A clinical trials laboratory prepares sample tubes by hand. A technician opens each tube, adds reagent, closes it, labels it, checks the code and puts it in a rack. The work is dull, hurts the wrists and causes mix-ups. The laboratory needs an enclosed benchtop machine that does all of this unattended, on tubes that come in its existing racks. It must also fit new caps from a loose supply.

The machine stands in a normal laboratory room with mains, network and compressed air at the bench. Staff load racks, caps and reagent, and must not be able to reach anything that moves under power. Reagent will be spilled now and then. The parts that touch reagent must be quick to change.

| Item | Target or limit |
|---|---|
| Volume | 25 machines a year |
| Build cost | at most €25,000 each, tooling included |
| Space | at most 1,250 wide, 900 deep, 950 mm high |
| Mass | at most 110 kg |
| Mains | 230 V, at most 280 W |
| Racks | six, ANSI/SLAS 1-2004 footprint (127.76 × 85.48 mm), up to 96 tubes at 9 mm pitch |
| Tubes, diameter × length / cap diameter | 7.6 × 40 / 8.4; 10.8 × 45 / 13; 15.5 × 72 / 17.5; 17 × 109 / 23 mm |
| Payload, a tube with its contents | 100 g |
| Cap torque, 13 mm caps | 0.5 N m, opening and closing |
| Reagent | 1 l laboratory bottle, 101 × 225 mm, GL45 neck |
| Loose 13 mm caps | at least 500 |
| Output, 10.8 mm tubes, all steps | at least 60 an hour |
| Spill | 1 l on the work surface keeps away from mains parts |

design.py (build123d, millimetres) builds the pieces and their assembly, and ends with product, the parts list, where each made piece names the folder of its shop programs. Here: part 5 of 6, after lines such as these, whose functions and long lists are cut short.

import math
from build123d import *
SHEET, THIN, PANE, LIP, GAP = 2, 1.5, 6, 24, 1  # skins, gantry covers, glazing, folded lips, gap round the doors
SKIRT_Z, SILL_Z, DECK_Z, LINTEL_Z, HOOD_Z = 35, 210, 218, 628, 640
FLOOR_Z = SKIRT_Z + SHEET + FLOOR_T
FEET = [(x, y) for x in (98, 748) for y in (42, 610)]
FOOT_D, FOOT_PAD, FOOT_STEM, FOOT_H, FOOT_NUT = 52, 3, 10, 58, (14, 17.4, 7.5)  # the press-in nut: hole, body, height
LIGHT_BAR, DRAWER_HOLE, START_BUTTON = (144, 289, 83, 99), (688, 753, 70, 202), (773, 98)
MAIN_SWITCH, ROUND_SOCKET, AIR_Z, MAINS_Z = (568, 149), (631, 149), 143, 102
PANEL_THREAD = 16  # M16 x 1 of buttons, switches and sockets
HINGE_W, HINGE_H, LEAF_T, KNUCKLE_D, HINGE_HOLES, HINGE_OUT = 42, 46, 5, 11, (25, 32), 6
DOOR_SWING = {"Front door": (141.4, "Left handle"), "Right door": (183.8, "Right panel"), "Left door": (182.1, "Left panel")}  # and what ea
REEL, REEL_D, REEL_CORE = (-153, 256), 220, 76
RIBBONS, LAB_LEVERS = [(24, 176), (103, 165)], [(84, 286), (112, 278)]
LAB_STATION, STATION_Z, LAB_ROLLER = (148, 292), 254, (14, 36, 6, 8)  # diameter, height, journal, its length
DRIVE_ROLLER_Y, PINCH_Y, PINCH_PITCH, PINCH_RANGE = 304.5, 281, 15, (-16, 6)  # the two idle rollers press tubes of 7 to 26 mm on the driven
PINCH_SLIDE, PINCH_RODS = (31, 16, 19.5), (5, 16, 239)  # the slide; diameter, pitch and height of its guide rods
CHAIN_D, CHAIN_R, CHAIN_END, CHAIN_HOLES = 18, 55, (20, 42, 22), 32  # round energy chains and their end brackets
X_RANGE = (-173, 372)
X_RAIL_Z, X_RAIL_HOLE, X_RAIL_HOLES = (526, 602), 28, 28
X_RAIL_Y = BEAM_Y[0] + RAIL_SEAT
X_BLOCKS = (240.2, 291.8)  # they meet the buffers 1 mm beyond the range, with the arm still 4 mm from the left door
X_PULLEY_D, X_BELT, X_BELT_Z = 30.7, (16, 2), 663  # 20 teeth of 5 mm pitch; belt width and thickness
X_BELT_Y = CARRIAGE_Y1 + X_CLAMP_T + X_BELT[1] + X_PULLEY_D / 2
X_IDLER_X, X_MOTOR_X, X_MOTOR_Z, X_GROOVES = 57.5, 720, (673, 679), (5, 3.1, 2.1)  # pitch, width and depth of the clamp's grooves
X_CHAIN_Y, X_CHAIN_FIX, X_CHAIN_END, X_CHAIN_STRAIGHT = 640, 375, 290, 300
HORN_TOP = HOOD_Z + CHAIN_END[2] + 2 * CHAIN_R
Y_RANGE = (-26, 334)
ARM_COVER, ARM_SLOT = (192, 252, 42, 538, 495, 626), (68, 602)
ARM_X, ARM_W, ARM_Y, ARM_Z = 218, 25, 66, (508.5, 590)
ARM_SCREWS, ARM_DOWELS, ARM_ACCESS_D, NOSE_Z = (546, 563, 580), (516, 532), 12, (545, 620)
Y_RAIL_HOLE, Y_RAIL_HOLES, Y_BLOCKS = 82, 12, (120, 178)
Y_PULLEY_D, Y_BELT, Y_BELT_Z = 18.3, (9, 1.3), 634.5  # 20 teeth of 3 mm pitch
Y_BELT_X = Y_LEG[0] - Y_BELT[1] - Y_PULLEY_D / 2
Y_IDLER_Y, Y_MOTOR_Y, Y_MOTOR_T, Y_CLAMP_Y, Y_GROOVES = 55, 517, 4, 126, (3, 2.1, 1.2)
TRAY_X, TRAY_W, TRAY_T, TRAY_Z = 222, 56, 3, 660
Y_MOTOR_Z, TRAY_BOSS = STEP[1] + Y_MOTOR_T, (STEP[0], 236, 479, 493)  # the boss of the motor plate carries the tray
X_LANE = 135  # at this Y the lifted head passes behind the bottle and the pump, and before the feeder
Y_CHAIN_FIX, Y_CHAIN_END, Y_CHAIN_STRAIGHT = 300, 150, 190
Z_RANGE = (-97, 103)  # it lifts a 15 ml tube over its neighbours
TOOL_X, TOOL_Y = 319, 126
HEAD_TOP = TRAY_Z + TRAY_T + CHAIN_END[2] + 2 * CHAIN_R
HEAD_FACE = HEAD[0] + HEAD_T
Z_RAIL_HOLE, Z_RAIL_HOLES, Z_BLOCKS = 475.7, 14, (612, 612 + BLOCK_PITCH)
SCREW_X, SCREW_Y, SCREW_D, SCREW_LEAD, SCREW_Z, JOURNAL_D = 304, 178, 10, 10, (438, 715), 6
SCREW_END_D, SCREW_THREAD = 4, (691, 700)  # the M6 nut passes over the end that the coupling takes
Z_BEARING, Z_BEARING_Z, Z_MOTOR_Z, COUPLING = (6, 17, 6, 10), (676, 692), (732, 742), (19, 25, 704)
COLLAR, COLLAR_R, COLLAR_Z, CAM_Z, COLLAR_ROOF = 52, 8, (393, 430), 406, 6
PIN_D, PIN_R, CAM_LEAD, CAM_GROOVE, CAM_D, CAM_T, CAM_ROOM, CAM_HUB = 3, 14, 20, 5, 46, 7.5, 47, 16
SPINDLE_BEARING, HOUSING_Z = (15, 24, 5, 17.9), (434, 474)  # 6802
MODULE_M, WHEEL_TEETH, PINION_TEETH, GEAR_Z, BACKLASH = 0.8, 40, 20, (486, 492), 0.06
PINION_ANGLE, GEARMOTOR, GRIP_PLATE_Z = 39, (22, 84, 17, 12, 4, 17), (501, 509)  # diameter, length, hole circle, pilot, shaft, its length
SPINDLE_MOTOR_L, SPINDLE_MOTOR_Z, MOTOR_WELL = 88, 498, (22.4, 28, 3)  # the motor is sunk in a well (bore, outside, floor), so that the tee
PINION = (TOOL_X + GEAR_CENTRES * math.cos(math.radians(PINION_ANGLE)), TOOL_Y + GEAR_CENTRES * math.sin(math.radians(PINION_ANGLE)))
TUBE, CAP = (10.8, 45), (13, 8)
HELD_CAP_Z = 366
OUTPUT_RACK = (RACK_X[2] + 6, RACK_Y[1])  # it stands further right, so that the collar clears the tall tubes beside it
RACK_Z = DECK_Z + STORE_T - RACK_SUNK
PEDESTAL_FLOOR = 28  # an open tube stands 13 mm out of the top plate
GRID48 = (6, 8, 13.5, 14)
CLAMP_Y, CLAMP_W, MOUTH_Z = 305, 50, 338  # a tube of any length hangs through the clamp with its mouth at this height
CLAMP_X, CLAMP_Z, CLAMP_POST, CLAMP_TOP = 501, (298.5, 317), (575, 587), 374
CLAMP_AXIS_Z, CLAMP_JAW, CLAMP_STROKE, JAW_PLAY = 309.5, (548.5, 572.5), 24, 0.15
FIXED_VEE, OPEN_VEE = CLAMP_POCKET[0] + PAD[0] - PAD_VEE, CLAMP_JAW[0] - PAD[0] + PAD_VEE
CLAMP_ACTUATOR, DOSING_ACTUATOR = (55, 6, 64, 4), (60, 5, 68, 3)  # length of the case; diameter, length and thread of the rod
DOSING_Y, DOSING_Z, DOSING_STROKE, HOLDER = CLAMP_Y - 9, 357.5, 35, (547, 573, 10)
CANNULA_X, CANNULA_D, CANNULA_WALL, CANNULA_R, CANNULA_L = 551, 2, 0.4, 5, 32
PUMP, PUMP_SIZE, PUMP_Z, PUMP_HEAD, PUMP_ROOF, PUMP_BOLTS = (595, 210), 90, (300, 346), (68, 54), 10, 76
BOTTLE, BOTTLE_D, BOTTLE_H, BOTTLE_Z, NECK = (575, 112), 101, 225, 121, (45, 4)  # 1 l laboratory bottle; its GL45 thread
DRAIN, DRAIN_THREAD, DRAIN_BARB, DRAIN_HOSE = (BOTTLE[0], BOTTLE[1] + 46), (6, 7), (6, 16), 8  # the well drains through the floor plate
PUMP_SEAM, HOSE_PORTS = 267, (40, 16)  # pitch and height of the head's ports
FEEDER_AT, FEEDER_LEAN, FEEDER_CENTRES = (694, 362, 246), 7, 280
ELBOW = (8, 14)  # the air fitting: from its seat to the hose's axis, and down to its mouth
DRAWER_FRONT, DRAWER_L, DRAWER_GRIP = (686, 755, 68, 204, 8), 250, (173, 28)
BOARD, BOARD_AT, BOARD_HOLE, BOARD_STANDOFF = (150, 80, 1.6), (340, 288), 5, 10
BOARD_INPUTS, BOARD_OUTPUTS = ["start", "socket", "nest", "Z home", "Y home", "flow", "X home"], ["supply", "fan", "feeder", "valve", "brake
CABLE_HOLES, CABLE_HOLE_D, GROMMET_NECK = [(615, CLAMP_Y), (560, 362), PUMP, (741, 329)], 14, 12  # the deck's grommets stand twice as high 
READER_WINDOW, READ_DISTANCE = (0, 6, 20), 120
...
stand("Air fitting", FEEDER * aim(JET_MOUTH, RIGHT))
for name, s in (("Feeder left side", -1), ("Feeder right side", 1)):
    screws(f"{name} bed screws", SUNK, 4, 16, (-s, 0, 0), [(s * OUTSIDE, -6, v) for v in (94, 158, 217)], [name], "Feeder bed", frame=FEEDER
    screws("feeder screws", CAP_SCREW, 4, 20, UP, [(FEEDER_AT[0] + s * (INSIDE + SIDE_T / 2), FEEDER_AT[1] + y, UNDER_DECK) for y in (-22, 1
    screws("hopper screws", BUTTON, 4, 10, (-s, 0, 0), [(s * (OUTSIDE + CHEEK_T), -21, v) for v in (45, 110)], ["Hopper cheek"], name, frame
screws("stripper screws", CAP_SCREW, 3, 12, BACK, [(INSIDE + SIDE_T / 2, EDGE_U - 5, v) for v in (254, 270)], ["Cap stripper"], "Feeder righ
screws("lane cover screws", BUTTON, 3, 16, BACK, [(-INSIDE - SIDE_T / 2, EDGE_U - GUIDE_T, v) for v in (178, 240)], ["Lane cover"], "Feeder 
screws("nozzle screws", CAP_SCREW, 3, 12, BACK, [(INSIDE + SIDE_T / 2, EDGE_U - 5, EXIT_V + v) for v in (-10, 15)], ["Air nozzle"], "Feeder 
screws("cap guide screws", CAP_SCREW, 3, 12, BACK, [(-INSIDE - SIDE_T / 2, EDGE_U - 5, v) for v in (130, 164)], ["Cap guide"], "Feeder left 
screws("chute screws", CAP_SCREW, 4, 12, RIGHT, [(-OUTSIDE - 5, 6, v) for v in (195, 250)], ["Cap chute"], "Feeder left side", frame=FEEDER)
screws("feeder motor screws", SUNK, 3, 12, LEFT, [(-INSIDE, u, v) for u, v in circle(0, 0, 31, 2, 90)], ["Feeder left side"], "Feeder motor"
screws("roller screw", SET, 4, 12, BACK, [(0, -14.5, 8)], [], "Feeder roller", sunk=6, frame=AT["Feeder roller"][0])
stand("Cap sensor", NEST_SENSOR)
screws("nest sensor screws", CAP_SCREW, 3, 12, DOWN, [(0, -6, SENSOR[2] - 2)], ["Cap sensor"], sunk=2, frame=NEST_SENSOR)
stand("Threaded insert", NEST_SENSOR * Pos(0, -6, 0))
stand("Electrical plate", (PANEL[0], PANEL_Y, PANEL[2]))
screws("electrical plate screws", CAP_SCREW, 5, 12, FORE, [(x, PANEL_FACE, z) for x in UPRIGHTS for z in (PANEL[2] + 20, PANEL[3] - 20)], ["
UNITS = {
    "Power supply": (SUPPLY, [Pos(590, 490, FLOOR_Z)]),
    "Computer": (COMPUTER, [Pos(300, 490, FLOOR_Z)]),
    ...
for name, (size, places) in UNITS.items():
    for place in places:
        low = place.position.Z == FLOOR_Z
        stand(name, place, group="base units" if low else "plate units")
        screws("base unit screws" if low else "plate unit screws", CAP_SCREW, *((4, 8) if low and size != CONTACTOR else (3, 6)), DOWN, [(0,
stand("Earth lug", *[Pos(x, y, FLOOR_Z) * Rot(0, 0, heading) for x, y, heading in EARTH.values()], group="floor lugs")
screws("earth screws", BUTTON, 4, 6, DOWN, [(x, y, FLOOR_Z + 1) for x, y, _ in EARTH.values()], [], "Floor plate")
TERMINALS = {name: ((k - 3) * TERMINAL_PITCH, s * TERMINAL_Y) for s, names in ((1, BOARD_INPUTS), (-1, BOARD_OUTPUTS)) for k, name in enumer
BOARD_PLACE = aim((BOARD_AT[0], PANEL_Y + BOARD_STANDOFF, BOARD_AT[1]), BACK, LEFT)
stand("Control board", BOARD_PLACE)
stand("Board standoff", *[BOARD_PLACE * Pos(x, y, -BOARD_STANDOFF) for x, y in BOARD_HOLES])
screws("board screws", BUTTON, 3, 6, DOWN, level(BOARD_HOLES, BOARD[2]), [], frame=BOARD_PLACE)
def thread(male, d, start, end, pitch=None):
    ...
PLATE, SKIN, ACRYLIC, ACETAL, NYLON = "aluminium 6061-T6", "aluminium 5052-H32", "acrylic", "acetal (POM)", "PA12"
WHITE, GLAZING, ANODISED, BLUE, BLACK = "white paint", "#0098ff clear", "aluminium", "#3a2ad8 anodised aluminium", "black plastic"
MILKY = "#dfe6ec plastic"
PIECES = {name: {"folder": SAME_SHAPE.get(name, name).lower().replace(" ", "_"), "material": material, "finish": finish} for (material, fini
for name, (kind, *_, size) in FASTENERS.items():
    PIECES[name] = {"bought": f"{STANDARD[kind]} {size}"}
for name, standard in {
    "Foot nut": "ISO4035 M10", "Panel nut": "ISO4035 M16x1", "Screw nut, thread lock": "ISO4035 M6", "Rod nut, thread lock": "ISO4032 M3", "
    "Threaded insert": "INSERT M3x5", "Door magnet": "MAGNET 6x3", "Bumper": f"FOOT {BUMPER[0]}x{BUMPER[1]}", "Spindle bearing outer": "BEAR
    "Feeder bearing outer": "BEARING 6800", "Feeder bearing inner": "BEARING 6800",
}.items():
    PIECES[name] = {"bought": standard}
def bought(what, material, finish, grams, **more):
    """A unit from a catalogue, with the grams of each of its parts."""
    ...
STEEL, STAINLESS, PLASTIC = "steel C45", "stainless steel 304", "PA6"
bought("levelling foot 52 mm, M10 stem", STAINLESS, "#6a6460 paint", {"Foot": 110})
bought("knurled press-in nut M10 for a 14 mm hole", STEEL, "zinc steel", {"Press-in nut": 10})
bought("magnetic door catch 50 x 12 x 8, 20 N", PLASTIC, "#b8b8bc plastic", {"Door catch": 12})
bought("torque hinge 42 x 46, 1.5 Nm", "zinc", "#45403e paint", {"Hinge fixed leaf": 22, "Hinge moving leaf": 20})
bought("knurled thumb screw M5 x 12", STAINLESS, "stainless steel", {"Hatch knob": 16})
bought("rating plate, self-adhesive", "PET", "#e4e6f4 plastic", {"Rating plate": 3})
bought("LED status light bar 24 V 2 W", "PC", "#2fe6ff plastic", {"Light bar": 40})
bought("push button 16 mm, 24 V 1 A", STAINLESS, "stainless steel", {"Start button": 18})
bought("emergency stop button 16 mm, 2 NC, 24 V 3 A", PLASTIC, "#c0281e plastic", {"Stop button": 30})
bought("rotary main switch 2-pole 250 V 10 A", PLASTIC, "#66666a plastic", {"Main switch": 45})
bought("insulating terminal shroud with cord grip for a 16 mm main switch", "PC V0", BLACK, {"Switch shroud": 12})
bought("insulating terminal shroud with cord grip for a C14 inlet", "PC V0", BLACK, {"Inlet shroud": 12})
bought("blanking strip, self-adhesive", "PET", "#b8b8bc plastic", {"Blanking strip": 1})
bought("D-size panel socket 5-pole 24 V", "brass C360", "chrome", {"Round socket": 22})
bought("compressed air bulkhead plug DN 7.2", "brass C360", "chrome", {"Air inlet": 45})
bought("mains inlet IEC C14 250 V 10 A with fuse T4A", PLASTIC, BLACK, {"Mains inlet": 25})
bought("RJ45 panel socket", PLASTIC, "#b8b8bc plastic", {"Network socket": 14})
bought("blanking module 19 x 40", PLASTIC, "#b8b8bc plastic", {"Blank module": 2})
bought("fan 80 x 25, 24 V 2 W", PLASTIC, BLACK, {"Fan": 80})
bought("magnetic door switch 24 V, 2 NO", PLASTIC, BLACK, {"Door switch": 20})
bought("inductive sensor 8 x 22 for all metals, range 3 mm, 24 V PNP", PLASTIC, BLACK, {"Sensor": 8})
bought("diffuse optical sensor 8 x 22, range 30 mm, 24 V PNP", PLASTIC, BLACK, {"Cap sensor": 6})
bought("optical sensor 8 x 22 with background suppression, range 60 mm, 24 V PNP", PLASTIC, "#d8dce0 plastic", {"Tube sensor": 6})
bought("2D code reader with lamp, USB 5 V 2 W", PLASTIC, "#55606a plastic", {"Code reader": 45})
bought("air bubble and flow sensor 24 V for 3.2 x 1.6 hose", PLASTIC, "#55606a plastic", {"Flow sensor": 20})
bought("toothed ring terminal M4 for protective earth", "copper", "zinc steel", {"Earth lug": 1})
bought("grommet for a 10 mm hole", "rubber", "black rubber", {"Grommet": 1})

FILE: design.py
bought("grommet for a 10 mm hole in an 8 mm plate", "rubber", "black rubber", {"Slide grommet": 1})
bought("sealing grommet with a 12 mm neck, for a 14 mm hole in an 8 mm plate", "rubber", "black rubber", {"Deck grommet": 3})
bought("hose nipple M6 for 6 mm hose, with thread sealant", "PP", "white plastic", {"Drain nipple": 1})
bought("push-in swivel elbow M3 for 4 mm air hose", "brass C360", "chrome", {"Air fitting": 3})
bought("thermal transfer tube label printer and applicator 230 V 100 W", PLATE, ANODISED, {"Labeller": 9230, "Label reel": 600, "Ribbon spool": 90, "Labeller knob": 8, "Label roller": 15, "Pinch slide": 25})
PIECES["Ribbon spool"]["finish"], PIECES["Labeller knob"]["finish"] = BLACK, "#58c030 plastic"
bought("profile rail MGN12 x 687", "bearing steel 100Cr6", "steel", {"X rail": 447})
bought("profile rail MGN12 x 337", "bearing steel 100Cr6", "steel", {"Z rail": 219})
bought("profile rail MGN15 x 464", "bearing steel 100Cr6", "steel", {"Y rail": 492})
bought("recirculating ball rail block MGN12H", "bearing steel 100Cr6", "steel", {"Rail block 12": 54})
bought("recirculating ball rail block MGN15C", "bearing steel 100Cr6", "steel", {"Rail block 15": 59})
bought("stepper motor NEMA 23 with encoder, 24 V 3 A 1.9 Nm", STEEL, BLACK, {"X motor": 1160, "X motor shaft": 36})
bought("stepper motor NEMA 17 with encoder, 24 V 2 A 0.7 Nm", STEEL, BLACK, {"Y motor": 530, "Y motor shaft": 12})
bought("stepper motor NEMA 17 with encoder and 24 V brake, 24 V 1.7 A 0.5 Nm", STEEL, BLACK, {"Z motor": 600, "Z motor shaft": 10})
bought("stepper motor NEMA 23 with encoder, 24 V 2 A 1.2 Nm", STEEL, BLACK, {"Pump motor": 750, "Pump motor shaft": 28})
bought("brushless planetary gear motor 22 mm with encoder, 24 V 90 W, 21:1, 0.8 Nm", STEEL, "steel", {"Spindle motor": 220, "Spindle motor shaft": 4})
bought("brushless planetary gear motor 22 mm with encoder, 24 V 40 W, 35:1, 0.9 Nm", STEEL, "steel", {"Grip motor": 170, "Grip motor shaft": 4})
bought("DC gear motor 37 mm, 24 V 10 W, 50:1, 0.8 Nm", STEEL, "steel", {"Feeder motor": 190, "Feeder motor shaft": 12})
bought("captive linear stepper actuator NEMA 17 with encoder, 24 V 1.5 A 200 N, stroke 25", STEEL, BLACK, {"Clamp actuator": 320, "Clamp rod": 15})
bought("captive linear stepper actuator NEMA 11, 24 V 0.7 A 30 N, stroke 38", STEEL, BLACK, {"Dosing actuator": 170, "Dosing rod": 10})
bought("timing pulley 5M, 20 teeth, bore 8", PLATE, ANODISED, {"X pulley": 42})
bought("timing pulley 3M, 20 teeth, bore 5", PLATE, ANODISED, {"Y pulley": 10})
bought("idler pulley 5M, 20 teeth, on a ball bearing stud M6", PLATE, ANODISED, {"X idler": 38, "X idler stud": 22})
bought("idler pulley 3M, 20 teeth, on a ball bearing stud M5", PLATE, ANODISED, {"Y idler": 9, "Y idler stud": 11})
bought("timing belt 1425-5M, 16 wide", "rubber CR", "black rubber", {"X belt": 85})
bought("timing belt 984-3M, 9 wide", "rubber CR", "black rubber", {"Y belt": 22})
bought("elastic cleated conveyor belt 55 wide, fitted with 2% stretch", "TPU", "white plastic", {"Feeder belt": 110})
bought("end bracket with strain relief for an 18 mm round energy chain", PLASTIC, BLACK, {"Chain end": 8})
bought("ball screw 10 x 10 with flanged nut", "bearing steel 100Cr6", "steel", {"Ball screw": 150, "Ball nut": 75})
bought("angular contact ball bearing 706A, 6 x 17 x 6", "bearing steel 100Cr6", "steel", {"Screw bearing outer": 4, "Screw bearing inner": 2})
bought("bellows coupling 19 x 25, bores 4 and 5", PLATE, ANODISED, {"Coupling": 14})
bought("plain bearing bush 8 x 10 x 8", "sintered bronze", "bronze", {"Cam bush": 2})
bought("hexagon standoff M4 x 12", "brass C360", "chrome", {"Cover standoff": 4})
bought("hexagon standoff M4 x 40", "brass C360", "chrome", {"Tray standoff": 13})
bought("peristaltic pump head, 3 rollers, for 3.2 x 1.6 silicone hose", PLASTIC, BLACK, {"Pump head": 220, "Pump rotor": 45})
bought("enclosed power supply with covered terminals, 230 V to 24 V 13 A 320 W", SKIN, ANODISED, {"Power supply": 900})
bought("fanless industrial computer 24 V 20 W", PLATE, BLACK, {"Computer": 800})
bought("Ethernet switch, 5 ports, 24 V 3 W", PLASTIC, "grey plastic", {"Network switch": 150})
bought("3/2 solenoid air valve with regulator, 24 V 2 W", PLATE, ANODISED, {"Air valve": 220})
bought("closed-loop stepper drive 24 V 4 A, CANopen", PLATE, BLACK, {"Stepper drive": 220})
bought("brushless servo drive 24 V 5 A, CANopen", PLATE, BLACK, {"Servo drive": 100})
bought("safety relay 24 V, 2 channels, with feedback loop, contacts 6 A", PLASTIC, "#e8c020 plastic", {"Safety relay": 210})
bought("contactor, 3 poles 20 A 250 V with mirror contact and covered terminals, coil 24 V 2 W with suppressor", PLASTIC, "grey plastic", {"Contactor": 180})
bought("electronic circuit breaker 24 V, 4 channels, 1 to 10 A, with inrush limit", PLASTIC, "grey plastic", {"Circuit breaker": 110})
bought("ribbed silicone sleeve for 2.5 mm wire", "silicone", "#3c4450 plastic", {"Hoop sleeve": 1})
bought("laboratory bottle 1 l, GL45", "glass", "clear", {"Bottle": 560})
bought("vented bottle cap GL45 with ports", "PP", "#3c4450 plastic", {"Bottle cap": 14})
for name, what, colour, grams in (
    ("Held tube", "sample tube 2 ml", MILKY, 1.2), ("Held cap", "screw cap 13 mm", "#2a30d8 plastic", 0.4), ("Loose cap", "screw cap 13 mm", "#2a30d8 plastic", 0.4), ("Cap heap", "screw caps 13 mm, in bulk", "#2a30d8 plastic", 100),
    ("Blue cap tube", "sample tube 2 ml with blue cap", "#2a48e8 plastic", 1.6), ("Violet cap tube", "sample tube 2 ml with violet cap", "#4a20b0 plastic", 1.6), ("Tube for rack 96", "sample tube 1 ml with cap", "#90c860 plastic", 0.9),
    ("Tube for rack 24", "sample tube 10 ml", MILKY, 4), ("Cap for rack 24", "screw cap 17.5 mm", "#4a9a30 plastic", 1.2), ("Tube for rack 12", "sample tube 15 ml", MILKY, 6), ("Cap for rack 12", "screw cap 23 mm", "#2a48e8 plastic", 1.6),
):
    bought(what, "PP", colour, {name: grams}, prop=True)

# Threads that come with bought units: piece, male, size, from z, to z
OWN_THREADS = [
    ("Foot", True, FOOT_STEM, 24, FOOT_H), ("Hatch knob", True, 5, -12, 0), ("Labeller knob", True, 4, -5, 0), ("Press-in nut", False, FOOT_STEM, -FOOT_NUT[2], 2.2), ("Air fitting", True, 3, -3, 0),
    ("Ball screw", True, JOURNAL_D, *(z - SCREW_Z[0] for z in SCREW_THREAD)), ("Drain nipple", True, DRAIN_THREAD[0], -DRAIN_THREAD[1], 0),
    *[(name, True, PANEL_THREAD, -14, 0) for name in ("Start button", "Stop button", "Main switch", "Air inlet")],
    *[(name, True, d, 0, 2 * d) for name, (*_, d) in (("Clamp rod", CLAMP_ACTUATOR), ("Dosing rod", DOSING_ACTUATOR))],
    ("X idler stud", True, 6, TENSIONER_TOP - X_BELT_Z - 11, TENSIONER_TOP - X_BELT_Z), ("Y idler stud", True, 5, NOSE_Z[1] - Y_BELT_Z - 10, NOSE_Z[1] - Y_BELT_Z),
    *[row for name, top in (("Cover standoff", ARM_Z[0] - ARM_COVER[4] - THIN), ("Tray standoff", TRAY_Z - NOSE_Z[1])) for row in ((name, True, 4, -8, 0), (name, False, 4, top - 9, top))],
    ("Bottle", True, NECK[0], BOTTLE_H - 20, BOTTLE_H), ("Bottle cap", False, NECK[0], -3, 4),
]


def pieces_with_threads():
    threads = {}
    for name, holes in HOLES.items():
        for hole in (h for h in holes if "tap" in h and "bought" in PIECES[name]):
            threads.setdefault(name, []).append(thread(False, hole["tap"], hole["at"], hole["at"] + hole["along"] * hole.get("useful", hole["depth"])))
    for name, male, d, z0, z1 in OWN_THREADS:
        threads.setdefault(name, []).append(thread(male, d, (0, 0, z0), (0, 0, z1), PITCH.get(d, NECK[1])))
    return {name: {**piece, "threads": threads[name]} if name in threads else piece for name, piece in PIECES.items()}

def copies(*names):
    """The copies of pieces and of groups; a single copy stands for itself."""
    return [copy for name in names for copy in (SETS[name] if name in SETS else [f"{name}-{k + 1}" for k in range(len(AT[name]))] if name in AT else [name])]


def place_of(copy):
    piece, number = copy.rsplit("-", 1)
    return AT[piece][int(number) - 1]


# ======================================================================== What moves as one

DOORS = {"Front door": ("Right handle", "right handle studs", "right handle nuts"), "Right door": (), "Left door": ("Left handle", "left handle studs", "left handle nuts")}
BODIES = {
    "frame": copies("Floor plate"),
    "arm": copies("X blocks", "X carriage", "Carriage web", "Carriage lug", "X block screws", "web screws", "X belt block", "X belt clamp", "X clamp screws", "X chain bracket", "X bracket screws", "X chain top", "X chain top screws",
                  "Arm beam", "Arm nose", "Arm left cover", "Arm right cover", "Y rail", "Bumper", "arm screws", "arm dowels", "nose screws", "Y rail screws", "Cover standoff",
                  "arm left cover screws", "arm right cover screws", "arm bottom screw", "Y motor plate", "Y motor", "Y idler stud", "Y belt", "Y plate screws", "Y motor screws",
                  "Chain tray", "Tray standoff", "tray screws", "Y chain foot", "Y chain foot screws", "Y sensor", "Y sensor screws"),
    "head": copies("Rail block 15", "Y carriage", "Y block screws", "Y belt clamp", "Y clamp screws", "Y chain bracket", "Y bracket screws", "Y chain top", "Y chain top screws", "Head plate", "Head cover", "Z rail", "Z stops",
                   "head screws", "Z rail screws", "Z stop screws", "head cover screws", "Screw bearing block", "Screw bearing outer", "Bearing retainer", "Z motor plate", "Z motor",
                   "bearing block screws", "retainer screws", "Z plate screws", "Z motor screws", "Z sensor pad", "Z sensor", "Z sensor screws",
                   "Z buffers", "head dowels", "Sensor bar", "Tube sensor", "bar screws", "tube sensor screw"),
    "slide": copies("Z blocks", "Z slide", "Slide cover", "Z block screws", "Nut block", "Ball nut", "nut block screws", "ball nut screws", "Spindle housing", "Spindle bearing outer", "Bearing spacer",
                    "Gripper motor plate", "Grip motor", "Spindle motor", "spindle housing screws", "bearing screws", "gripper plate screws", "gearmotor screws", "slide cover screws",
                    "Spindle retainer", "Spindle housing dowels", "Gripper motor plate dowels", "spindle sensor pad", "spindle sensor", "spindle sensor screws", "Slide grommet"),
    "gripper": copies("Spindle", "Spindle bearing inner", "Inner spacer", "Spindle gear", "gear screw", "Collar", "Jaw guide", "Jaw cover", "collar screws", "collar dowels", "jaw guide screws", "Cam bush", "Held cap"),
    "tube": copies("Held tube"),
    "cam": copies("Cam disc", "Cam shaft", "Cam collar", "Grip motor shaft", "cam screw", "cam shaft screw"),
    **{f"finger {k + 1}": [finger, pin] for k, (finger, pin) in enumerate(zip(copies("Finger"), copies("finger pins")))},
    "pinion": copies("Spindle pinion", "Spindle motor shaft", "pinion screw"),
    "X rotor": copies("X motor shaft", "X pulley", "X pulley screw"),
    "X idler": copies("X idler"),
    "Y rotor": copies("Y motor shaft", "Y pulley", "Y pulley screw"),
    "Y idler": copies("Y idler"),
    "Z rotor": copies("Z motor shaft", "Coupling", "coupling screws", "Ball screw", "Screw bearing inner", "Screw nut, thread lock"),
    "clamp jaw": copies("Clamp jaw", "Clamp rod", "moving pad"),
    "dosing slide": copies("Cannula holder", "Cannula", "cannula screw", "guide pin", "Dosing rod", "Rod nut, thread lock"),
    "pinch slide": copies("Pinch slide"),
    **{f"label roller {k + 1}": [roller] for k, roller in enumerate(copies("Label roller"))},
    "reel": copies("Label reel"),
    **{f"spool {k + 1}": [spool, knob] for k, (spool, knob) in enumerate(zip(copies("Ribbon spool"), copies("Labeller knob")))},
    "pump rotor": copies("Pump rotor", "Pump motor shaft"),
    "lower roller": copies("Feeder roller-1", "Feeder bearing inner-1", "Feeder bearing inner-2", "Feeder motor shaft", "roller screw"),
    "upper roller": copies("Feeder roller-2", "Feeder bearing inner-3", "Feeder bearing inner-4"),
    "drawer": copies("Drawer", "Drawer front", "drawer screws", "drawer magnet"),
    **{door.lower(): copies(door, f"{door} moving leaves", f"{door} plates", f"{door} screws", f"{door} magnets", *more) for door, more in DOORS.items()},
}


def joined(kind, names, *others):
    """Each copy of the first with the one other copy, or with its own of as many."""
    firsts, seconds = copies(names), copies(*others)
    return [[a, b, kind] for a, b in zip(firsts, seconds * len(firsts) if len(seconds) == 1 else seconds)]


JOINS = [
    *[join for skin in ("Left panel", "Right panel", "Hood front", "Hood rear", "Partition", "Front skirt", "Reader bracket") for join in joined("press", f"{skin} clinch", skin)],
    *joined("press", "Press-in nut", "Floor plate"), *joined("press", "earth studs", "Connector plate"), *joined("press", "corner strip studs", "Corner strip"),
    *joined("press", "light bar studs", "Front skirt"), *joined("press", "connector plate studs", "Right panel"),
    *joined("press", "pocket studs", "Connector plate"), *joined("press", "side earth studs", "Right panel"), *joined("press", "rear earth studs", "Rear panel"),
    *joined("press", "right handle studs", "Right handle"), *joined("press", "left handle studs", "Left handle"), *joined("press", "Board standoff", "Electrical plate"),
    *joined("press", "head dowels", "Y carriage"), *joined("press", "collar dowels", "Collar"), *joined("press", "clamp dowels", "Clamp post"), *joined("press", "body dowels", "Clamp body"), *joined("press", "guide pin", "Cannula holder"),
    *[join for name in ("Spindle housing", "Gripper motor plate") for join in joined("press", f"{name} dowels", name)],
    *joined("press", "arm dowels", "Arm beam"), *joined("press", "store dowels", "Deck"), *joined("press", "finger pins", "Finger"),  # m6 dowels driven into reamed holes, drawn at their nominal size
    *joined("press", "Cam bush", "Spindle"), *joined("press", "Spindle bearing inner", "Spindle"), *joined("press", "Suction lance", "Bottle cap"), *joined("press", "Hose hoop", "Bottle cap"), *joined("press", "Hoop sleeve", "Hose hoop"),
    *joined("press", "Threaded insert", "Cap chute"),  # melted in with a hot tip
    *joined("press", "Pump rotor", "Pump motor shaft"),  # a push fit that the shaft's flat drives
    *joined("snap", "wall grommet", "Partition"), *joined("snap", "panel grommet", "Left panel"), *joined("snap", "Deck grommet", "Deck"), *joined("snap", "Slide grommet", "Gripper motor plate"),
    *joined("weld", "Hood rear", "Hood front"), *joined("weld", "Roof", "Hood front"), *joined("weld", "Roof", "Hood rear"),
    *[join for door in DOORS for join in joined("glue", f"{door} magnets", door)], *joined("glue", "rear cover magnet", "Labeller cover"), *joined("glue", "front cover magnet", "Labeller cover"), *joined("glue", "drawer magnet", "Drawer"), *joined("glue", "Grip cup", "Labeller cover"),
    *joined("glue", "Feeder bearing inner", "Feeder roller-1", "Feeder roller-1", "Feeder roller-2", "Feeder roller-2"),
    *joined("glue", "Deck rim", "Deck"), *joined("glue", "Rating plate", "Right panel"), *joined("glue", "Labeller cover end", "Labeller cover"), *joined("glue", "Hopper cheek", "Hopper scoop"),
    *joined("glue", "front bumper", "Arm nose"), *joined("glue", "rear bumper", "X carriage"), *joined("glue", "Clamp pad", "Clamp jaw", "Clamp body"), *joined("glue", "Rail buffer", "Rail stop"), *joined("glue", "Blanking strip", "Connector plate"),
    *joined("rests", "Labeller cover", "Labeller housing"), *joined("rests", "Labeller cover", "Labeller rear wall"),
    *joined("rests", "Bottle", "Bottle well"), *joined("rests", "Cap bin", "Deck"), *joined("rests", "Drip tray", "Deck"),
    *joined("rests", "Loose cap", "Feeder belt"), *joined("rests", "Cap heap", "Hopper scoop"),
    *[join for rack in ("Rack base", "Black rack base", "Rack pedestal", "Rack 96", "Rack 24", "Rack 12") for join in joined("rests", rack, "Rack store")],
    *joined("rests", "Blue cap tube", "Rack base"), *joined("rests", "Violet cap tube", "Black rack base"),
    *[join for count in BLOCK_RACKS for join in joined("rests", f"Tube for rack {count}", f"Rack {count}")],
]


# ======================================================================== Joints and drives

def joint(name, kind, on, moves, at, axis, reach=None, **more):
    return {"name": name, "type": kind, "on": on, "moves": moves, "at": [round(v, 3) for v in at], "axis": [round(v, 5) for v in axis], **({"range": [round(v, 2) for v in reach]} if reach else {}), **more}


def bearing(angle):
    return math.cos(math.radians(angle)), math.sin(math.radians(angle)), 0


PIN_SPOTS = level(circle(TOOL_X, TOOL_Y, 2 * PIN_R, 4, JAW_ANGLES[0]), CAM_Z + CAM_GROOVE / 2)
X_PER_TURN, Y_PER_TURN = 100, 60
CAP_LIFT = 40  # the cannula passes under the lifted cap and the fingers
JOINTS = [
    joint("X", "slide", "frame", "arm", (X_BLOCKS[0], X_RAIL_Y, X_RAIL_Z[0]), RIGHT, X_RANGE, after={"Z": Z_RANGE[1], "Y": X_LANE}),
    joint("Y", "slide", "arm", "head", (ARM_X, Y_BLOCKS[0], ARM_Z[1]), BACK, Y_RANGE, after={"Z": Z_RANGE[1]}),
    joint("Z", "slide", "head", "slide", (HEAD_FACE, TOOL_Y, Z_BLOCKS[0]), UP, Z_RANGE),
    joint("spindle", "hinge", "slide", "gripper", (TOOL_X, TOOL_Y, HOUSING_Z[0]), UP),
    joint("grip", "hinge", "gripper", "cam", (TOOL_X, TOOL_Y, FLANGE_Z), UP, GRIP_TURN),
    *[joint(f"finger {k + 1}", "slide", "gripper", f"finger {k + 1}", spot, bearing(angle), [r - PIN_R for r in PIN_RANGE]) for k, (spot, angle) in enumerate(zip(PIN_SPOTS, JAW_ANGLES))],
    joint("pinion", "hinge", "slide", "pinion", (*PINION, SPINDLE_MOTOR_Z), UP),
    joint("X rotor", "hinge", "frame", "X rotor", (X_MOTOR_X, X_BELT_Y, X_BELT_Z), UP),
    joint("X idler", "hinge", "frame", "X idler", (X_IDLER_X, X_BELT_Y, X_BELT_Z), UP),
    joint("Y rotor", "hinge", "arm", "Y rotor", (Y_BELT_X, Y_MOTOR_Y, Y_BELT_Z), UP),
    joint("Y idler", "hinge", "arm", "Y idler", (Y_BELT_X, Y_IDLER_Y, Y_BELT_Z), UP),
    joint("Z rotor", "hinge", "head", "Z rotor", (SCREW_X, SCREW_Y, Z_BEARING_Z[0]), UP),
    joint("clamp", "slide", "frame", "clamp jaw", (CLAMP_JAW[0], CLAMP_Y, CLAMP_AXIS_Z), LEFT, (0, CLAMP_STROKE)),
    joint("dosing", "slide", "frame", "dosing slide", (CLAMP_POST[1], DOSING_Y, DOSING_Z), LEFT, (0, DOSING_STROKE)),
    joint("tube", "turn-slide", "gripper", "tube", (TOOL_X, TOOL_Y, HELD_CAP_Z - CAP[1]), DOWN, (0, CAP_LIFT), comes_out=True),
    # The labeller's own controller and motors work its pinch slide, rollers, reel and spools.
    joint("pinch", "slide", "frame", "pinch slide", (LAB_STATION[0], PINCH_Y, PINCH_RODS[2]), BACK, PINCH_RANGE, holds_by=["Labeller-1", "Pinch slide-1"]),
    *[joint(f"label roller {k + 1}", "hinge", "pinch slide" if k else "frame", f"label roller {k + 1}", (*spot, STATION_Z), UP) for k, spot in enumerate(LAB_ROLLERS)],
    *[joint(name, "hinge", "frame", name, (*spot, LAB_PLATE_Z), UP, lifts_off=True) for name, spot in zip(("reel", "spool 1", "spool 2"), (REEL, *RIBBONS))],
    joint("pump", "hinge", "frame", "pump rotor", (*PUMP, PUMP_FACE), UP),
    joint("feeder", "hinge", "frame", "lower roller", FEEDER_AT, LEFT),
    joint("upper roller", "hinge", "frame", "upper roller", (FEEDER_AT[0], *lean(0, FEEDER_CENTRES)), LEFT),
    joint("drawer", "slide", "frame", "drawer", (DRAWER_X, 0, DRAWER_HOLE[2]), FORE, (0, DRAWER_L), comes_out=True),
    *[joint(door.lower(), "hinge", "frame", door.lower(), (places[0] * Pos(0, -HINGE_OUT, 0)).position, -Plane(places[0]).z_dir, (0, DOOR_SWING[door][0]),
            holds_by=[SETS[f"{door} fixed leaves"][0], SETS[f"{door} moving leaves"][0]]) for door, (places, *_) in HINGES.items()],
]
STOPS = [
    *[{"joint": name, "at": end, "between": pair} for name, ends, pairs in (
        ("X", X_RANGE, (["Rail block 12-1", "Rail buffer-1"], ["Rail block 12-2", "Rail buffer-2"])), ("Y", Y_RANGE, (["Y carriage-1", "Bumper-1"], ["Y carriage-1", "Bumper-2"])),
        ("Z", Z_RANGE, (["Rail block 12-5", "Rail buffer-5"], ["Rail block 12-6", "Rail buffer-6"]))) for end, pair in zip(ends, pairs)],
    {"joint": "drawer", "at": 0, "between": ["Drawer front-1", "Front skirt-1"]},
    *[{"joint": door.lower(), "at": 0, "between": [f"{door}-1", "Lintel-1"]} for door in DOORS],
    *[{"joint": door.lower(), "at": swing, "between": [f"{door}-1", f"{other}-1"]} for door, (swing, other) in DOOR_SWING.items()],
]
COUPLES = [
    {"follows": "X rotor", "drive": "X", "ratio": 360 / X_PER_TURN, "between": ["X pulley-1", "X belt clamp-1"], "belt": "X belt-1"},
    {"follows": "X idler", "drive": "X rotor", "between": ["X idler-1", "X pulley-1"], "belt": "X belt-1"},
    {"follows": "Y rotor", "drive": "Y", "ratio": 360 / Y_PER_TURN, "between": ["Y pulley-1", "Y belt clamp-1"], "belt": "Y belt-1"},
    {"follows": "Y idler", "drive": "Y rotor", "between": ["Y idler-1", "Y pulley-1"], "belt": "Y belt-1"},
    {"follows": "Z rotor", "drive": "Z", "ratio": -360 / SCREW_LEAD, "between": ["Ball screw-1", "Ball nut-1"], "unit": True},
    {"follows": "pinion", "drive": "spindle", "ratio": -WHEEL_TEETH / PINION_TEETH, "between": ["Spindle pinion-1", "Spindle gear-1"]},
    *[{"follows": f"finger {k + 1}", "drive": "grip", "ratio": -CAM_LEAD / 360, "between": [pin, "Cam disc-1"]} for k, pin in enumerate(copies("finger pins"))],
    {"follows": "upper roller", "drive": "feeder", "between": ["Feeder roller-2", "Feeder roller-1"], "belt": "Feeder belt-1"},
]
# X and Y: the motor's torque at the pulley's pitch radius. The belts are set to 50 and 35 N a run, and pull 16 and 11 mm from the motors' faces. Z: through the screw at 90%.
# Grip: the cap pushes 46.5 mm below the pin, so each end of a 16.6 mm head bears on guide or cover with 2.8 times the grip. Greased (friction 0.12), 0.9 Nm on the scroll presses each finger
# on with 25 N, and 1.2 Nm with 33 N; on a 13 mm cap the ribs (factor 0.8) then carry 0.52 and 0.69 Nm, against the 0.5 Nm that opens or shuts it.
# Spindle: 0.8 Nm, geared 2 to 1 at 95%. The grip motor stands on the slide, so the spindle also holds its torque: 0.9 + 0.5 = 1.4 Nm as a cap is tightened.
# That is 93 N on the teeth, 9 mm from the gearhead's face and 7 mm from its pilot: 104 MPa of bending in the 4 mm shaft, and 178 MPa at the peak torque.
# Clamp: 120 N on two vees holds a 10.8 mm tube with 0.92 Nm dry (friction 0.5) and 0.46 Nm wet, and 200 N with 0.76 Nm wet; the drive's current sets the force for each kind of tube.
DRIVES = [
    {"joint": "X", "by": ["X motor-1", "X motor shaft-1"], "rated": 80, "peak": 115, "speed": 500},
    {"joint": "Y", "by": ["Y motor-1", "Y motor shaft-1"], "rated": 50, "peak": 70, "speed": 400},
    {"joint": "Z", "by": ["Z motor-1", "Z motor shaft-1"], "rated": 100, "peak": 250, "speed": 200, "brake": True},
    {"joint": "spindle", "by": ["Spindle motor-1", "Spindle motor shaft-1"], "rated": 1.5, "peak": 2.4, "speed": 1500},
    {"joint": "grip", "by": ["Grip motor-1", "Grip motor shaft-1"], "rated": 0.9, "peak": 1.2, "speed": 1800, "with": "spindle"},
    {"joint": "clamp", "by": ["Clamp actuator-1", "Clamp rod-1"], "rated": 120, "peak": 200, "speed": 40},
    {"joint": "dosing", "by": ["Dosing actuator-1", "Dosing rod-1"], "rated": 15, "peak": 30, "speed": 100},
    {"joint": "pump", "by": ["Pump motor-1", "Pump motor shaft-1"], "rated": 0.8, "peak": 1.2, "speed": 1800},
    {"joint": "feeder", "by": ["Feeder motor-1", "Feeder motor shaft-1"], "rated": 0.8, "peak": 1.6, "speed": 360},
]


# ======================================================================== Order of assembly

def put(way, *names, travel=900):
    """One step for each piece or group, which comes from the given side."""
    return [{"put": copies(name), "from": [round(v, 5) for v in way], "travel": travel} for name in names]


def unit(way, *names, travel=900):
    """The parts of a bought unit go in together."""
    return [{"put": copies(*names), "from": [round(v, 5) for v in way], "travel": travel}]


def led(name, *path):
    return [{"put": copies(name), "path": [list(move) for move in path]}]


def laid(name):
    return [{"put": copies(name), "in_place": "wound"}]


def fit(*groups):
    """Screws, nuts, studs and dowels go in along their own axes."""
    steps = []
    for group in groups:
        ways = {}
        for copy in copies(group):
            kind, _, length, _ = FASTENERS.get(copy.rsplit("-", 1)[0], ("Nut", 4, 12, "M4"))
            way = Plane(place_of(copy)).z_dir * (-1 if kind in (STUD, DOWEL) else 1)
            ways.setdefault((*(round(v, 5) + 0 for v in way), length + 2), []).append(copy)
        steps += [{"put": batch, "from": list(key[:3]), "travel": key[3]} for key, batch in ways.items()]
    return steps


def aside(name, first, *steps):
    """A group that is built on the bench, starting from one piece."""
    return [{"group": name, "steps": [{"put": copies(*first) if isinstance(first, tuple) else copies(first)}, *sum(steps, [])]}]


def door_steps(door, out, way):
    handle = DOORS[door]
    return [
        *(aside(handle[0].lower(), handle[0], fit(handle[1])) if handle else []),
        *aside(door.lower(), door, put(-Vector(out), f"{door} magnets", travel=20), *((put(FORE, f"@{handle[0].lower()}", travel=40), fit(handle[2])) if handle else ()),
               unit(out, f"{door} fixed leaves", f"{door} moving leaves", travel=40), put(-Vector(out), f"{door} plates", travel=20), fit(f"{door} screws")),
        *put(way, f"@{door.lower()}"), *fit(f"{door} post screws"),
    ]


FEEDER_FRONT = -Plane(FEEDER).y_dir
ORDER = sum([  # the machine is built on a stand that leaves its underside free, and gets its feet just before the work and the doors
    [{"put": copies("Floor plate")}], put(DOWN, "Press-in nut", travel=20),
    put(UP, "Base post", "Upright", "Labeller bar", "Drawer guide"), fit("floor screws", "guide screws"), put(FORE, "drawer switch"), fit("drawer switch screws"),
    put(UP, "base units", "floor lugs"), fit("base unit screws", "earth screws"),
    # The deck with its stations
    aside("clamp", "Clamp body", put(UP, "fixed pad"), aside("jaw", "Clamp jaw", put(LEFT, "moving pad")), put(UP, "@jaw"), fit("body dowels"), put(RIGHT, "Clamp post"), fit("body screws", "clamp dowels"),
          unit(RIGHT, "Clamp actuator", "Clamp rod"), fit("actuator screws"), put(UP, "Clamp lid"), fit("lid screws"), unit(RIGHT, "Dosing actuator", "Dosing rod"), fit("dosing screws"),
          aside("holder", "Cannula holder", fit("guide pin")), put(LEFT, "@holder"), fit("Rod nut, thread lock"), put(BACK, "Cannula"), fit("cannula screw")),
    aside("pump", "Pump block", unit(DOWN, "Pump motor", "Pump motor shaft"), fit("pump motor screws"), unit(UP, "Pump head", "Pump rotor"), fit("pump head screws"),
          put(BACK, "Flow sensor"), fit("flow sensor screws"), put(DOWN, "Pump riser", "Pump stand")),
    aside("feeder", "Feeder left side", unit(LEFT, "Feeder motor", "Feeder motor shaft"), fit("feeder motor screws"),
          unit(RIGHT, *[f"Feeder bearing {ring}-{k}" for ring in ("outer", "inner") for k in (1, 3)]), put(RIGHT, "Feeder roller", "Feeder bed"), fit("roller screw", "Feeder left side bed screws"), put(RIGHT, "Feeder belt"),
          unit(RIGHT, *[f"Feeder bearing {ring}-{k}" for ring in ("outer", "inner") for k in (2, 4)]), put(RIGHT, "Feeder right side"), fit("Feeder right side bed screws"),
          put(FEEDER_FRONT, "Cap stripper", "Air nozzle", "Cap guide"), fit("stripper screws", "nozzle screws", "cap guide screws"), put(RIGHT, "Air fitting", travel=20),
          aside("chute", "Cap chute", put(DOWN, "Threaded insert", "Cap sensor"), fit("nest sensor screws")), put(LEFT, "@chute"), fit("chute screws"),
          aside("hopper", "Hopper scoop", put(RIGHT, "Hopper cheek-1"), put(LEFT, "Hopper cheek-2")), put(FORE, "@hopper"), fit("hopper screws")),
    aside("deck", "Deck", put(UP, "Deck rim", "Deck grommet", "Door catch", travel=30), fit("catch screws", "store dowels"), put(UP, "Rack store"), fit("store screws"),
          put(DOWN, "Bottle well", "Drain nipple"), fit("well screws"), put(UP, "Cap funnel"), fit("funnel screws"),
          put(UP, "@clamp", "@pump", "@feeder", *DOOR_POSTS), fit("clamp screws", "pump bolts", "feeder screws", "post screws"), led("Drip tray", (0, 0, 10), (-90, 0, 0), (0, 0, 200))),
    put(UP, "@deck"), fit("deck screws", "deck edge screws"),
    aside("reader", "Reader bracket", fit("Reader bracket clinch"), put(Plane(READER).z_dir, "Code reader"), fit("reader screws")),
    aside("partition", "Partition", fit("Partition clinch"), put(FORE, "@reader", "wall grommet"), fit("reader bracket screws")), put(UP, "@partition"), fit("partition screws"),
    # The gripper
    aside("gripper", "Spindle", put(DOWN, "Cam bush-1"), put(UP, "Cam bush-2", "Collar"), fit("collar screws", "collar dowels"),
          aside("cam", "Cam shaft", put(DOWN, "Cam disc"), fit("cam screw")), put(DOWN, "@cam"),
          aside("jaws", "Jaw guide", put(UP, "Finger"), fit("finger pins"), put(UP, "Jaw cover")), put(DOWN, "@jaws"), fit("jaw guide screws")),
    aside("gripper drive", "Gripper motor plate", put(UP, "Slide grommet", travel=20), unit(UP, "Grip motor", "Grip motor shaft"), unit(UP, "Spindle motor", "Spindle motor shaft"), fit("gearmotor screws"), put(DOWN, "Spindle pinion"), fit("pinion screw", "Gripper motor plate dowels")),
    # The spindle stands on its flange in the housing, and each bearing is pressed on by its inner ring while the outer one slides into the bore
    aside("spindle", "Spindle housing", fit("Spindle housing dowels"), put(DOWN, "@gripper"), unit(UP, "Spindle bearing outer-1", "Spindle bearing inner-1"), put(UP, "Inner spacer", "Bearing spacer"),
          unit(UP, "Spindle bearing outer-2", "Spindle bearing inner-2"), put(UP, "Spindle retainer"), fit("bearing screws"),
          put(UP, "Spindle gear"), fit("gear screw"), put(UP, "Cam collar", "@gripper drive"), fit("cam shaft screw")),
    aside("slide", "Z slide", put(RIGHT, "spindle sensor pad", "spindle sensor"), fit("spindle sensor screws"), put(RIGHT, "@spindle"), fit("spindle housing screws", "gripper plate screws"),
          put(BACK, "Nut block"), fit("nut block screws"), put(RIGHT, "Slide cover"), fit("slide cover screws")),
    # The head
    *[aside(f"stop {k}", stop, put(Plane(place_of(stop)).x_dir, buffer, travel=20)) for k, (stop, buffer) in enumerate(zip(copies("Rail stop"), copies("Rail buffer")), 1)],
    aside("screw", "Screw bearing block", *[unit(UP, f"Screw bearing outer-{k}", f"Screw bearing inner-{k}") for k in (1, 2)], put(UP, "Bearing retainer"), fit("retainer screws"),
          unit(DOWN, "Ball screw", "Ball nut"), put(UP, "Screw nut, thread lock", "Coupling")),
    aside("Z drive", "Z motor plate", unit(UP, "Z motor", "Z motor shaft"), fit("Z motor screws")),
    aside("head", "Head plate", put(RIGHT, "Z rail", "Z sensor pad", "Z sensor"), fit("Z rail screws", "Z sensor screws"), put(UP, "Rail block 12-5", "Rail block 12-6"), put(RIGHT, "@stop 5", "@stop 6"), fit("Z stop screws"),
          put(RIGHT, "Sensor bar"), put(DOWN, "Tube sensor"), fit("bar screws", "tube sensor screw"),
          put(RIGHT, "@slide"), fit("Z block screws"), put(UP, "@screw"), fit("bearing block screws", "ball nut screws"), put(UP, "@Z drive"), fit("Z plate screws", "coupling screws")),
    # The gantry
    aside("beam", "X beam", put(FORE, "X rail", "X sensor pad", "X sensor"), fit("X rail screws", "X sensor screws"), *[put(LEFT, f"Rail block 12-{k}") for k in (2, 1, 4, 3)], put(FORE, *[f"@stop {k}" for k in range(1, 5)]), fit("X stop screws"),
          put(UP, "Tensioner", "Tension lug"), fit("tensioner screws", "lug screws", "tension screw"), unit(UP, "X idler", "X idler stud"),
          put(FORE, "X carriage"), fit("X block screws"), put(FORE, "Carriage web", "Carriage lug", "rear bumper"), fit("web screws")),
    put(UP, "@beam"), fit("beam screws", "partition top screws"),
    aside("nose", "Arm nose", put(BACK, "front bumper"), unit(UP, "Y idler", "Y idler stud"), put(UP, "Tray standoff")),
    aside("arm", "Arm beam", put(BACK, "arm dowels"), put(UP, "Y rail"), fit("Y rail screws"), put(FORE, "Rail block 15-2", "Rail block 15-1"), put(UP, "Y carriage"), fit("Y block screws", "head dowels"),
          put(FORE, "@nose"), fit("nose screws"), put(LEFT, "Cover standoff-1"), put(DOWN, "Cover standoff-2"), put(RIGHT, "Arm right cover"), fit("arm right cover screws", "arm bottom screw")),
    led("@arm", (0, -20, 0), (0, 0, 400)), fit("arm screws"), led("@head", (20, 0, 0), (0, 0, 500)), fit("head screws"),
    aside("Y drive", "Y motor plate", unit(UP, "Y motor", "Y motor shaft"), fit("Y motor screws"), put(DOWN, "Y pulley"), fit("Y pulley screw")),
    put(UP, "@Y drive"), laid("Y belt"), fit("Y plate screws"), led("Y belt clamp", (-8, 0, 0), (0, 0, 200)), fit("Y clamp screws"),
    led("Arm left cover", (0, -4, 0), (-8, 0, 0), (0, 0, 400)), fit("arm left cover screws"), 
    aside("tray", "Chain tray", put(DOWN, "Y sensor"), put(UP, "Y chain foot"), fit("Y sensor screws", "Y chain foot screws")), put(UP, "@tray"), fit("tray screws"),
    put(RIGHT, "Head cover", travel=120), fit("head cover screws"), aside("Y bracket", "Y chain bracket", put(DOWN, "Y chain top"), fit("Y chain top screws")), put(UP, "@Y bracket"), fit("Y bracket screws"),
    put(UP, "Drive cover"), fit("drive cover screws"), put(UP, "Lintel", "lintel switches"), fit("lintel screws", "switch screws"),
    aside("X drive", "X motor plate", unit(UP, "X motor", "X motor shaft"), fit("X motor screws"), put(DOWN, "X pulley"), fit("X pulley screw")),
    put(UP, "X motor post", "@X drive"), fit("X post screws"), laid("X belt"), put(UP, "X belt block"), led("X belt clamp", (0, 6, 0), (0, 0, 200)), fit("X clamp screws"),
    put(UP, "X chain foot"), aside("X bracket", "X chain bracket", put(DOWN, "X chain top"), fit("X chain top screws")), put(UP, "@X bracket"), fit("X bracket screws", "X chain foot screws"),
    # Electrics and skins
    aside("electrics", "Electrical plate", put(FORE, "Board standoff"), put(BACK, "plate units", "Control board"), fit("plate unit screws", "board screws")),
    put(BACK, "@electrics"), fit("electrical plate screws"),
    aside("hood", "Hood front", fit("Hood front clinch"), aside("hood rear", "Hood rear", fit("Hood rear clinch")), put(RIGHT, "@hood rear"), put(UP, "Roof"), put(LEFT, "Stop button"), fit("Stop button nut")),
    put(UP, "@hood"), fit("hood front screws", "hood left screws", "hood right screws"),
    aside("ports", "Connector plate", fit("earth studs", "pocket studs"), put(LEFT, "plate lug", travel=20), fit("earth nuts"),
          aside("pocket", "Inlet pocket", put(RIGHT, "Mains inlet", "Air inlet"), fit("inlet screws", "Air inlet nut")), put(LEFT, "@pocket", "Inlet shroud"), fit("pocket nuts"),
          put(RIGHT, "Main switch", "Round socket", "Network socket", "Blank module", "Blanking strip"), fit("Main switch nut", "socket screws", "module screws"), put(LEFT, "Switch shroud"), fit("shroud screws")),
    aside("right side", "Right panel", fit("Right panel clinch", "connector plate studs", "side earth studs"), put(LEFT, "@ports", "side lug"), fit("connector plate nuts", "side earth nuts"), put(RIGHT, "Rating plate")),
    put(RIGHT, "@right side"), fit("right panel screws"), put(RIGHT, "Hatch", "Hatch knob"),
    aside("left side", "Left panel", fit("Left panel clinch"), put(LEFT, "panel grommet", travel=20)), put(LEFT, "@left side"), fit("left panel screws"),
    aside("back", "Rear panel", fit("rear earth studs"), put(FORE, "Fan", "rear lug"), fit("fan screws", "rear earth nuts")), put(BACK, "@back"), fit("rear panel screws"),
    aside("skirt", "Front skirt", fit("light bar studs", "Front skirt clinch"), put(BACK, "Light bar"), fit("light bar nuts"), put(FORE, "Start button"), fit("Start button nut")), put(FORE, "@skirt"), fit("skirt screws", "sill screws"),
    aside("labeller", ("Labeller", "Label reel", "Ribbon spool", "Labeller knob", "Pinch slide", "Label roller"), put(RIGHT, "labeller lug", travel=20), put(FORE, "front cover switch", travel=20),
          fit("labeller earth screw", "front cover switch screws")),
    put(LEFT, "@labeller"), fit("labeller screws"),
    put(LEFT, "Labeller housing"), fit("housing screws"), put(BACK, "Labeller rear wall", "rear cover switch"), fit("rear wall screws", "rear cover switch screws"),
    aside("labeller cover", "Labeller cover", put(LEFT, "Labeller cover end"), led("Grip cup", (0, 10, 0), (0, 0, -200)), put(BACK, "rear cover magnet", travel=20), put(FORE, "front cover magnet", travel=20), put(DOWN, "Cover key"), fit("cover key screws")),
    led("@labeller cover", (0, 0, 8), (-10, 0, 0), (0, 0, 122), (-300, 0, 0)),
    aside("drawer", "Drawer", put(FORE, "Drawer front"), fit("drawer screws"), put(BACK, "drawer magnet", travel=20)), put(FORE, "@drawer"),
    aside("corner strip", "Corner strip", fit("corner strip studs")), put(FORE, "Corner pane", "@corner strip"), fit("corner strip nuts"),
    *[aside(f"foot {k}", f"Foot-{k}", put(UP, f"Foot nut-{k}", travel=40)) + put(DOWN, f"@foot {k}", travel=60) for k in range(1, len(FEET) + 1)],
    # The work, and the doors
    *[aside(base.lower(), base, put(UP, f"{base} top"), fit(f"{base} screws"), *tubes) for base, tubes in
      (("Rack pedestal", ()), ("Rack base", (put(UP, "Blue cap tube"),)), ("Black rack base", (put(UP, "Violet cap tube"),)))],
    *[aside(f"rack {count}", f"Rack {count}", put(UP, f"Tube for rack {count}", *([f"Cap for rack {count}"] if count != "96" else []))) for count in BLOCK_RACKS],
    led("@rack 24", (0, 0, 10), (0, -160, 0), (0, 0, 5), (0, -400, 0)),
    led("@rack 12", (0, 0, 10), (96, 0, 0), (0, -600, 0)), *[led(f"@{rack}", (0, 0, 10), (0, -600, 0)) for rack in ("rack pedestal", "rack base", "black rack base", "rack 96")],
    led("Cap bin", (0, 0, 10), (200, 0, 0)), led("Loose cap", tuple(FEEDER_FRONT * 40), (0, 0, 110), (200, 0, 0)),
    led("Lane cover", tuple(FEEDER_FRONT * 30), (200, 0, 0)), fit("lane cover screws"), led("Cap heap", (0, -20, 20), (0, 0, 150), (200, 0, 0)),
    aside("hoop", "Hose hoop", put(DOWN, "Hoop sleeve")), aside("bottle", "Bottle", put(UP, "Bottle cap", "Suction lance", "@hoop")), led("@bottle", (0, 0, 110), (0, -250, 0)),
    aside("sample", "Held tube", put(UP, "Held cap")), led("@sample", (0, 0, -15), (0, -200, 0)),
    door_steps("Left door", LEFT, (-0.7071, -0.7071, 0)), door_steps("Right door", RIGHT, RIGHT), door_steps("Front door", FORE, FORE),
], [])


def over(x, y):
    return {"X": x - TOOL_X, "Y": y - TOOL_Y}


# A tube goes to the clamp, where its cap comes off, the cannula fills it and the cap goes on again; then to the labeller, before the code reader and into the output rack.
CLAMPED_X, CLAMP_SHUT = FIXED_VEE + TUBE[0] / math.sqrt(2), OPEN_VEE - FIXED_VEE - TUBE[0] * math.sqrt(2)
TRAVEL_Z, HELD_FOOT = 60, HELD_CAP_Z - 3 - TUBE[1]
CLAMPED_Z, LABELLED_Z, SET_DOWN_Z = MOUTH_Z - TUBE[1] - HELD_FOOT, STATION_Z + 4 - HELD_FOOT, RACK_Z + PEDESTAL_FLOOR - HELD_FOOT
READ_SPOT = (READER * Pos(*READER_WINDOW) * Pos(0, 0, READ_DISTANCE)).position
SHOW = [{"move": move, "seconds": seconds} for seconds, move in (
    (0.3, {"Z": TRAVEL_Z}), (0.6, {**over(CLAMPED_X, CLAMP_Y), "feeder": 120}), (0.5, {"Z": CLAMPED_Z, "feeder": 240}), (0.5, {"clamp": CLAMP_SHUT, "feeder": 360}),
    (0.6, {"Z": CLAMPED_Z + CAP_LIFT, "spindle": 720, "tube.slide": CAP_LIFT, "tube.turn": 720}),
    (0.4, {"dosing": CANNULA_X - CLAMPED_X}), (0.5, {"pump": 720}), (0.4, {"dosing": 0}),
    (0.6, {"Z": CLAMPED_Z, "spindle": 0, "tube.slide": 0, "tube.turn": 0}), (0.5, {"clamp": 0}), (0.5, {"Z": TRAVEL_Z}),
    (0.8, over(*LAB_STATION)), (0.6, {"Z": LABELLED_Z}), (0.1, {"pinch": 1}),
    (0.5, {"spindle": 360, **{f"label roller {k + 1}": -360 * TUBE[0] / LAB_ROLLER[0] for k in range(3)}, "reel": 30, "spool 1": 100, "spool 2": 100}), (0.1, {"pinch": 0}), (0.6, {"Z": TRAVEL_Z}),
    (0.5, over(READ_SPOT.X, READ_SPOT.Y)), (0.3, {"Z": READ_SPOT.Z - HELD_FOOT - TUBE[1] / 2}), (0.4, {"spindle": 720}), (0.3, {"Z": TRAVEL_Z}),
    (0.6, over(*grid(*OUTPUT_RACK, *GRID48)[3])), (0.7, {"Z": SET_DOWN_Z}), (0.2, {"grip": GRIP_TURN[0] / 4}), (0.2, {"grip": 0}),
    (0.7, {"Z": TRAVEL_Z}), (0.7, {"X": 0, "Y": 0}), (0.3, {"Z": 0}),
)]


# ======================================================================== Cables and hoses
# 230 V, 1.3 A: fused inlet, main switch (both poles), then the power supply and, through both poles of contactor 3, the labeller. Screwed shrouds cover the terminals of inlet and switch.
# Protective earth ends on the floor plate; toothed lugs on bare lands bond to it the supply, the labeller, the connector plate and the right and rear panels.
# 24 V, 13 A, through the circuit breaker: 10 A to the drives; 2 A to the computer and, in the CAN cable, the drives' logic; 1 A to the network switch; 3 A to safety relay, coils and control board.
# The three door switches, the labeller cover's two, the drawer's and the stop button lie in series, and each opens the safety relay. It drops contactors 1 and 2, in series in the drives' rail, and contactor 3; it watches their mirror
# contacts and reports to the computer. The drives' logic and encoders stay live, so the axes keep their places. The drives draw 8 A at most, as a cap is tightened.
# Stepper drives 1 to 6, 4 A each: clamp 1.5 A, Y 2 A, Z 1.7 A, pump 2 A, X 3 A, dosing slide 0.7 A. Servo drives 1 and 2, 5 A each: spindle 4 A, grip 2.5 A.
# Their cables carry the encoders' pairs; the dosing slide has none, and homes against its own end. The spindle's home sensor reaches servo drive 1 in the motor's cable, and the tube sensor servo drive 2.
# Control board outputs, 1 A each: Z brake, air valve and feeder motor from the relay's contacts, so the brake falls with a stop; light bar and fan from the logic rail.
# Inputs: X, Y and Z home, nest, flow, start button, round socket.
# Sensors, buttons, lamp, fan and valve hang on sheathed cables of two to four cores, 4 mm across.
# The computer commands the drives by CAN, the board by RS-485, the labeller by Ethernet and the code reader by USB.
# The reagent hose, 0.9 m from lance to cannula, stays in the work room; it is pushed onto both, and laid into the pump head and the flow sensor's slot.
# A spill stays out of the base: the deck's rim and raised grommets hold it back, and it leaves over the front sill or through the bottle well's drain.

def cable(d, finish, *way):
    """A cable through corners, rounded to four diameters; a body's name holds for the corners after it."""
    corners, body = [], "frame"
    for item in way:
        if isinstance(item, str):
            body = item
        else:
            corners.append((body, Vector(item)))
    through = []
    for k, ((body, start), (next_body, end)) in enumerate(zip(corners, corners[1:])):
        heading = (end - start).normalized()
        leg = min(4 * d, (end - start).length / 2)
        spots = [(body, start + heading * leg * (k > 0)), (next_body, end - heading * leg * (k < len(corners) - 2))]
        through += [[on, [round(v, 2) for v in spot], [round(v, 3) for v in heading]] for on, spot in spots[(spots[0][1] - spots[1][1]).length < 1:]]
    return {"d": d, "finish": finish, "through": through}


def port(unit, number, end, x=0):
    """A terminal on one end of a cased unit, and a corner in front of it."""
    _, length, high = UNITS[unit][0]
    return [(AT[unit][number] * Pos(x, end * (length / 2 + out), high + 4)).position for out in (-2, 22)]


def terminal(name):
    x, y = TERMINALS[name]
    return [(BOARD_PLACE * Pos(x, y + math.copysign(out, y), BOARD[2] + 3)).position for out in (0, 26)]


def beside(k, *way):
    """The same way for the k-th cable of a bundle of eight."""
    shift = Vector([4.6 * math.cos(math.radians(45 * k + 120 * axis)) for axis in range(3)])
    return [item if isinstance(item, str) else Vector(item) + shift for item in way]


def loop(foot, top, heading, straight):
    """Corners round an energy chain's bend."""
    foot, top, heading = Vector(foot), Vector(top), Vector(heading)
    centre = foot + heading * (straight + (top - foot).dot(heading)) / 2 + Vector(0, 0, CHAIN_R)
    return [centre + (heading * math.sin(a) - Vector(UP) * math.cos(a)) * CHAIN_R / math.cos(math.pi / 12) for a in (math.pi * (k + 0.5) / 6 for k in range(6))]


LANE, LOW, RISER = 712, 180, 320  # y behind the drives, z under the deck, x of the bundle that climbs to the X chain
X_FOOT, X_TOP = (X_CHAIN_FIX, X_CHAIN_Y, HOOD_Z + CHAIN_END[2] / 2), (X_CHAIN_END, X_CHAIN_Y, HORN_TOP - CHAIN_END[2] / 2)
Y_FOOT, Y_TOP = (TRAY_X, Y_CHAIN_FIX, TRAY_Z + TRAY_T + CHAIN_END[2] / 2), (TRAY_X, Y_CHAIN_END, HEAD_TOP - CHAIN_END[2] / 2)
X_LOOP, Y_LOOP = loop(X_FOOT, X_TOP, RIGHT, X_CHAIN_STRAIGHT), loop(Y_FOOT, Y_TOP, FORE, Y_CHAIN_STRAIGHT)
TO_ARM = [(RISER, LANE, 560), (RISER, LANE, X_FOOT[2]), (RISER, *X_FOOT[1:]), *X_LOOP, "arm", (TRAY_X, *X_TOP[1:])]
TO_HEAD = [*TO_ARM, (TRAY_X, 460, X_TOP[2]), (TRAY_X, 400, Y_FOOT[2]), *Y_LOOP, "head", (TRAY_X, 196, Y_TOP[2]), (TRAY_X, 196, 820), (TRAY_X, 120, 820)]
OVER_HEAD = [*TO_HEAD, (295, 120, 824)]
TO_SLIDE = [*OVER_HEAD, (330, 120, 824), *[(330 + x, 122 + y, 805 - 9 * k) for k, (x, y) in enumerate(circle(0, 0, 44, 4, 45) * 2)], "slide"]  # the coil gives the Z travel
POWER, SIGNAL, NETWORK_LEAD, HOSE, AIR, PE = "black rubber", "grey plastic", "#7a4fb0 plastic", "white plastic", "#3070d0 plastic", "#b8c820 plastic"
INLET, SWITCH_BACK = Vector(POCKET_X - 24, POCKET_Y, MAINS_Z), Vector(PORT_X - 34, *MAIN_SWITCH)
GRIP_TOP, SPINDLE_MOTOR_TOP, HOSE_Z = GRIP_PLATE_Z[1] + GEARMOTOR[1], SPINDLE_MOTOR_Z + SPINDLE_MOTOR_L, PUMP_Z[1] + HOSE_PORTS[1]
PUMP_IN, PUMP_BACK, X_PLUG_Z, Y_PLUG_Z = PUMP[0] + HOSE_PORTS[0] / 2, PUMP[1] + PUMP_HEAD[0] / 2, X_MOTOR_Z[1] + 83, Y_MOTOR_Z + 67
CLAMP_WIRES = circle(*CABLE_HOLES[0], 4.8, 3, 30)

ELBOW_MOUTH = (AT["Air fitting"][0] * Pos(0, -ELBOW[1], ELBOW[0])).position
READER_PLUG = (READER * Pos(0, -32, 11)).position
DRIVE_CHAIN = [("Servo drive", 1), ("Servo drive", 0), *[("Stepper drive", k) for k in range(5, -1, -1)]]


def from_lug(name):
    """A lead's start on a lug of the floor plate, and a corner in front of it."""
    x, y, heading = EARTH[name]
    return [Vector(x, y, FLOOR_Z + 3) + Vector(bearing(heading)) * out for out in (14, 35)]


def down_to(name, x, y):
    """From under the deck to a terminal of the board."""
    mouth, front = terminal(name)
    return [(x, y, LOW), (front.X, y, LOW), *([(front.X, LANE, LOW), (front.X, LANE, front.Z)] if name in BOARD_INPUTS else [(front.X, front.Y, LOW)]), front, mouth]


def up_from(name):
    mouth, front = terminal(name)
    return [mouth, front, (front.X, LANE, front.Z), (front.X, LANE, 510)]
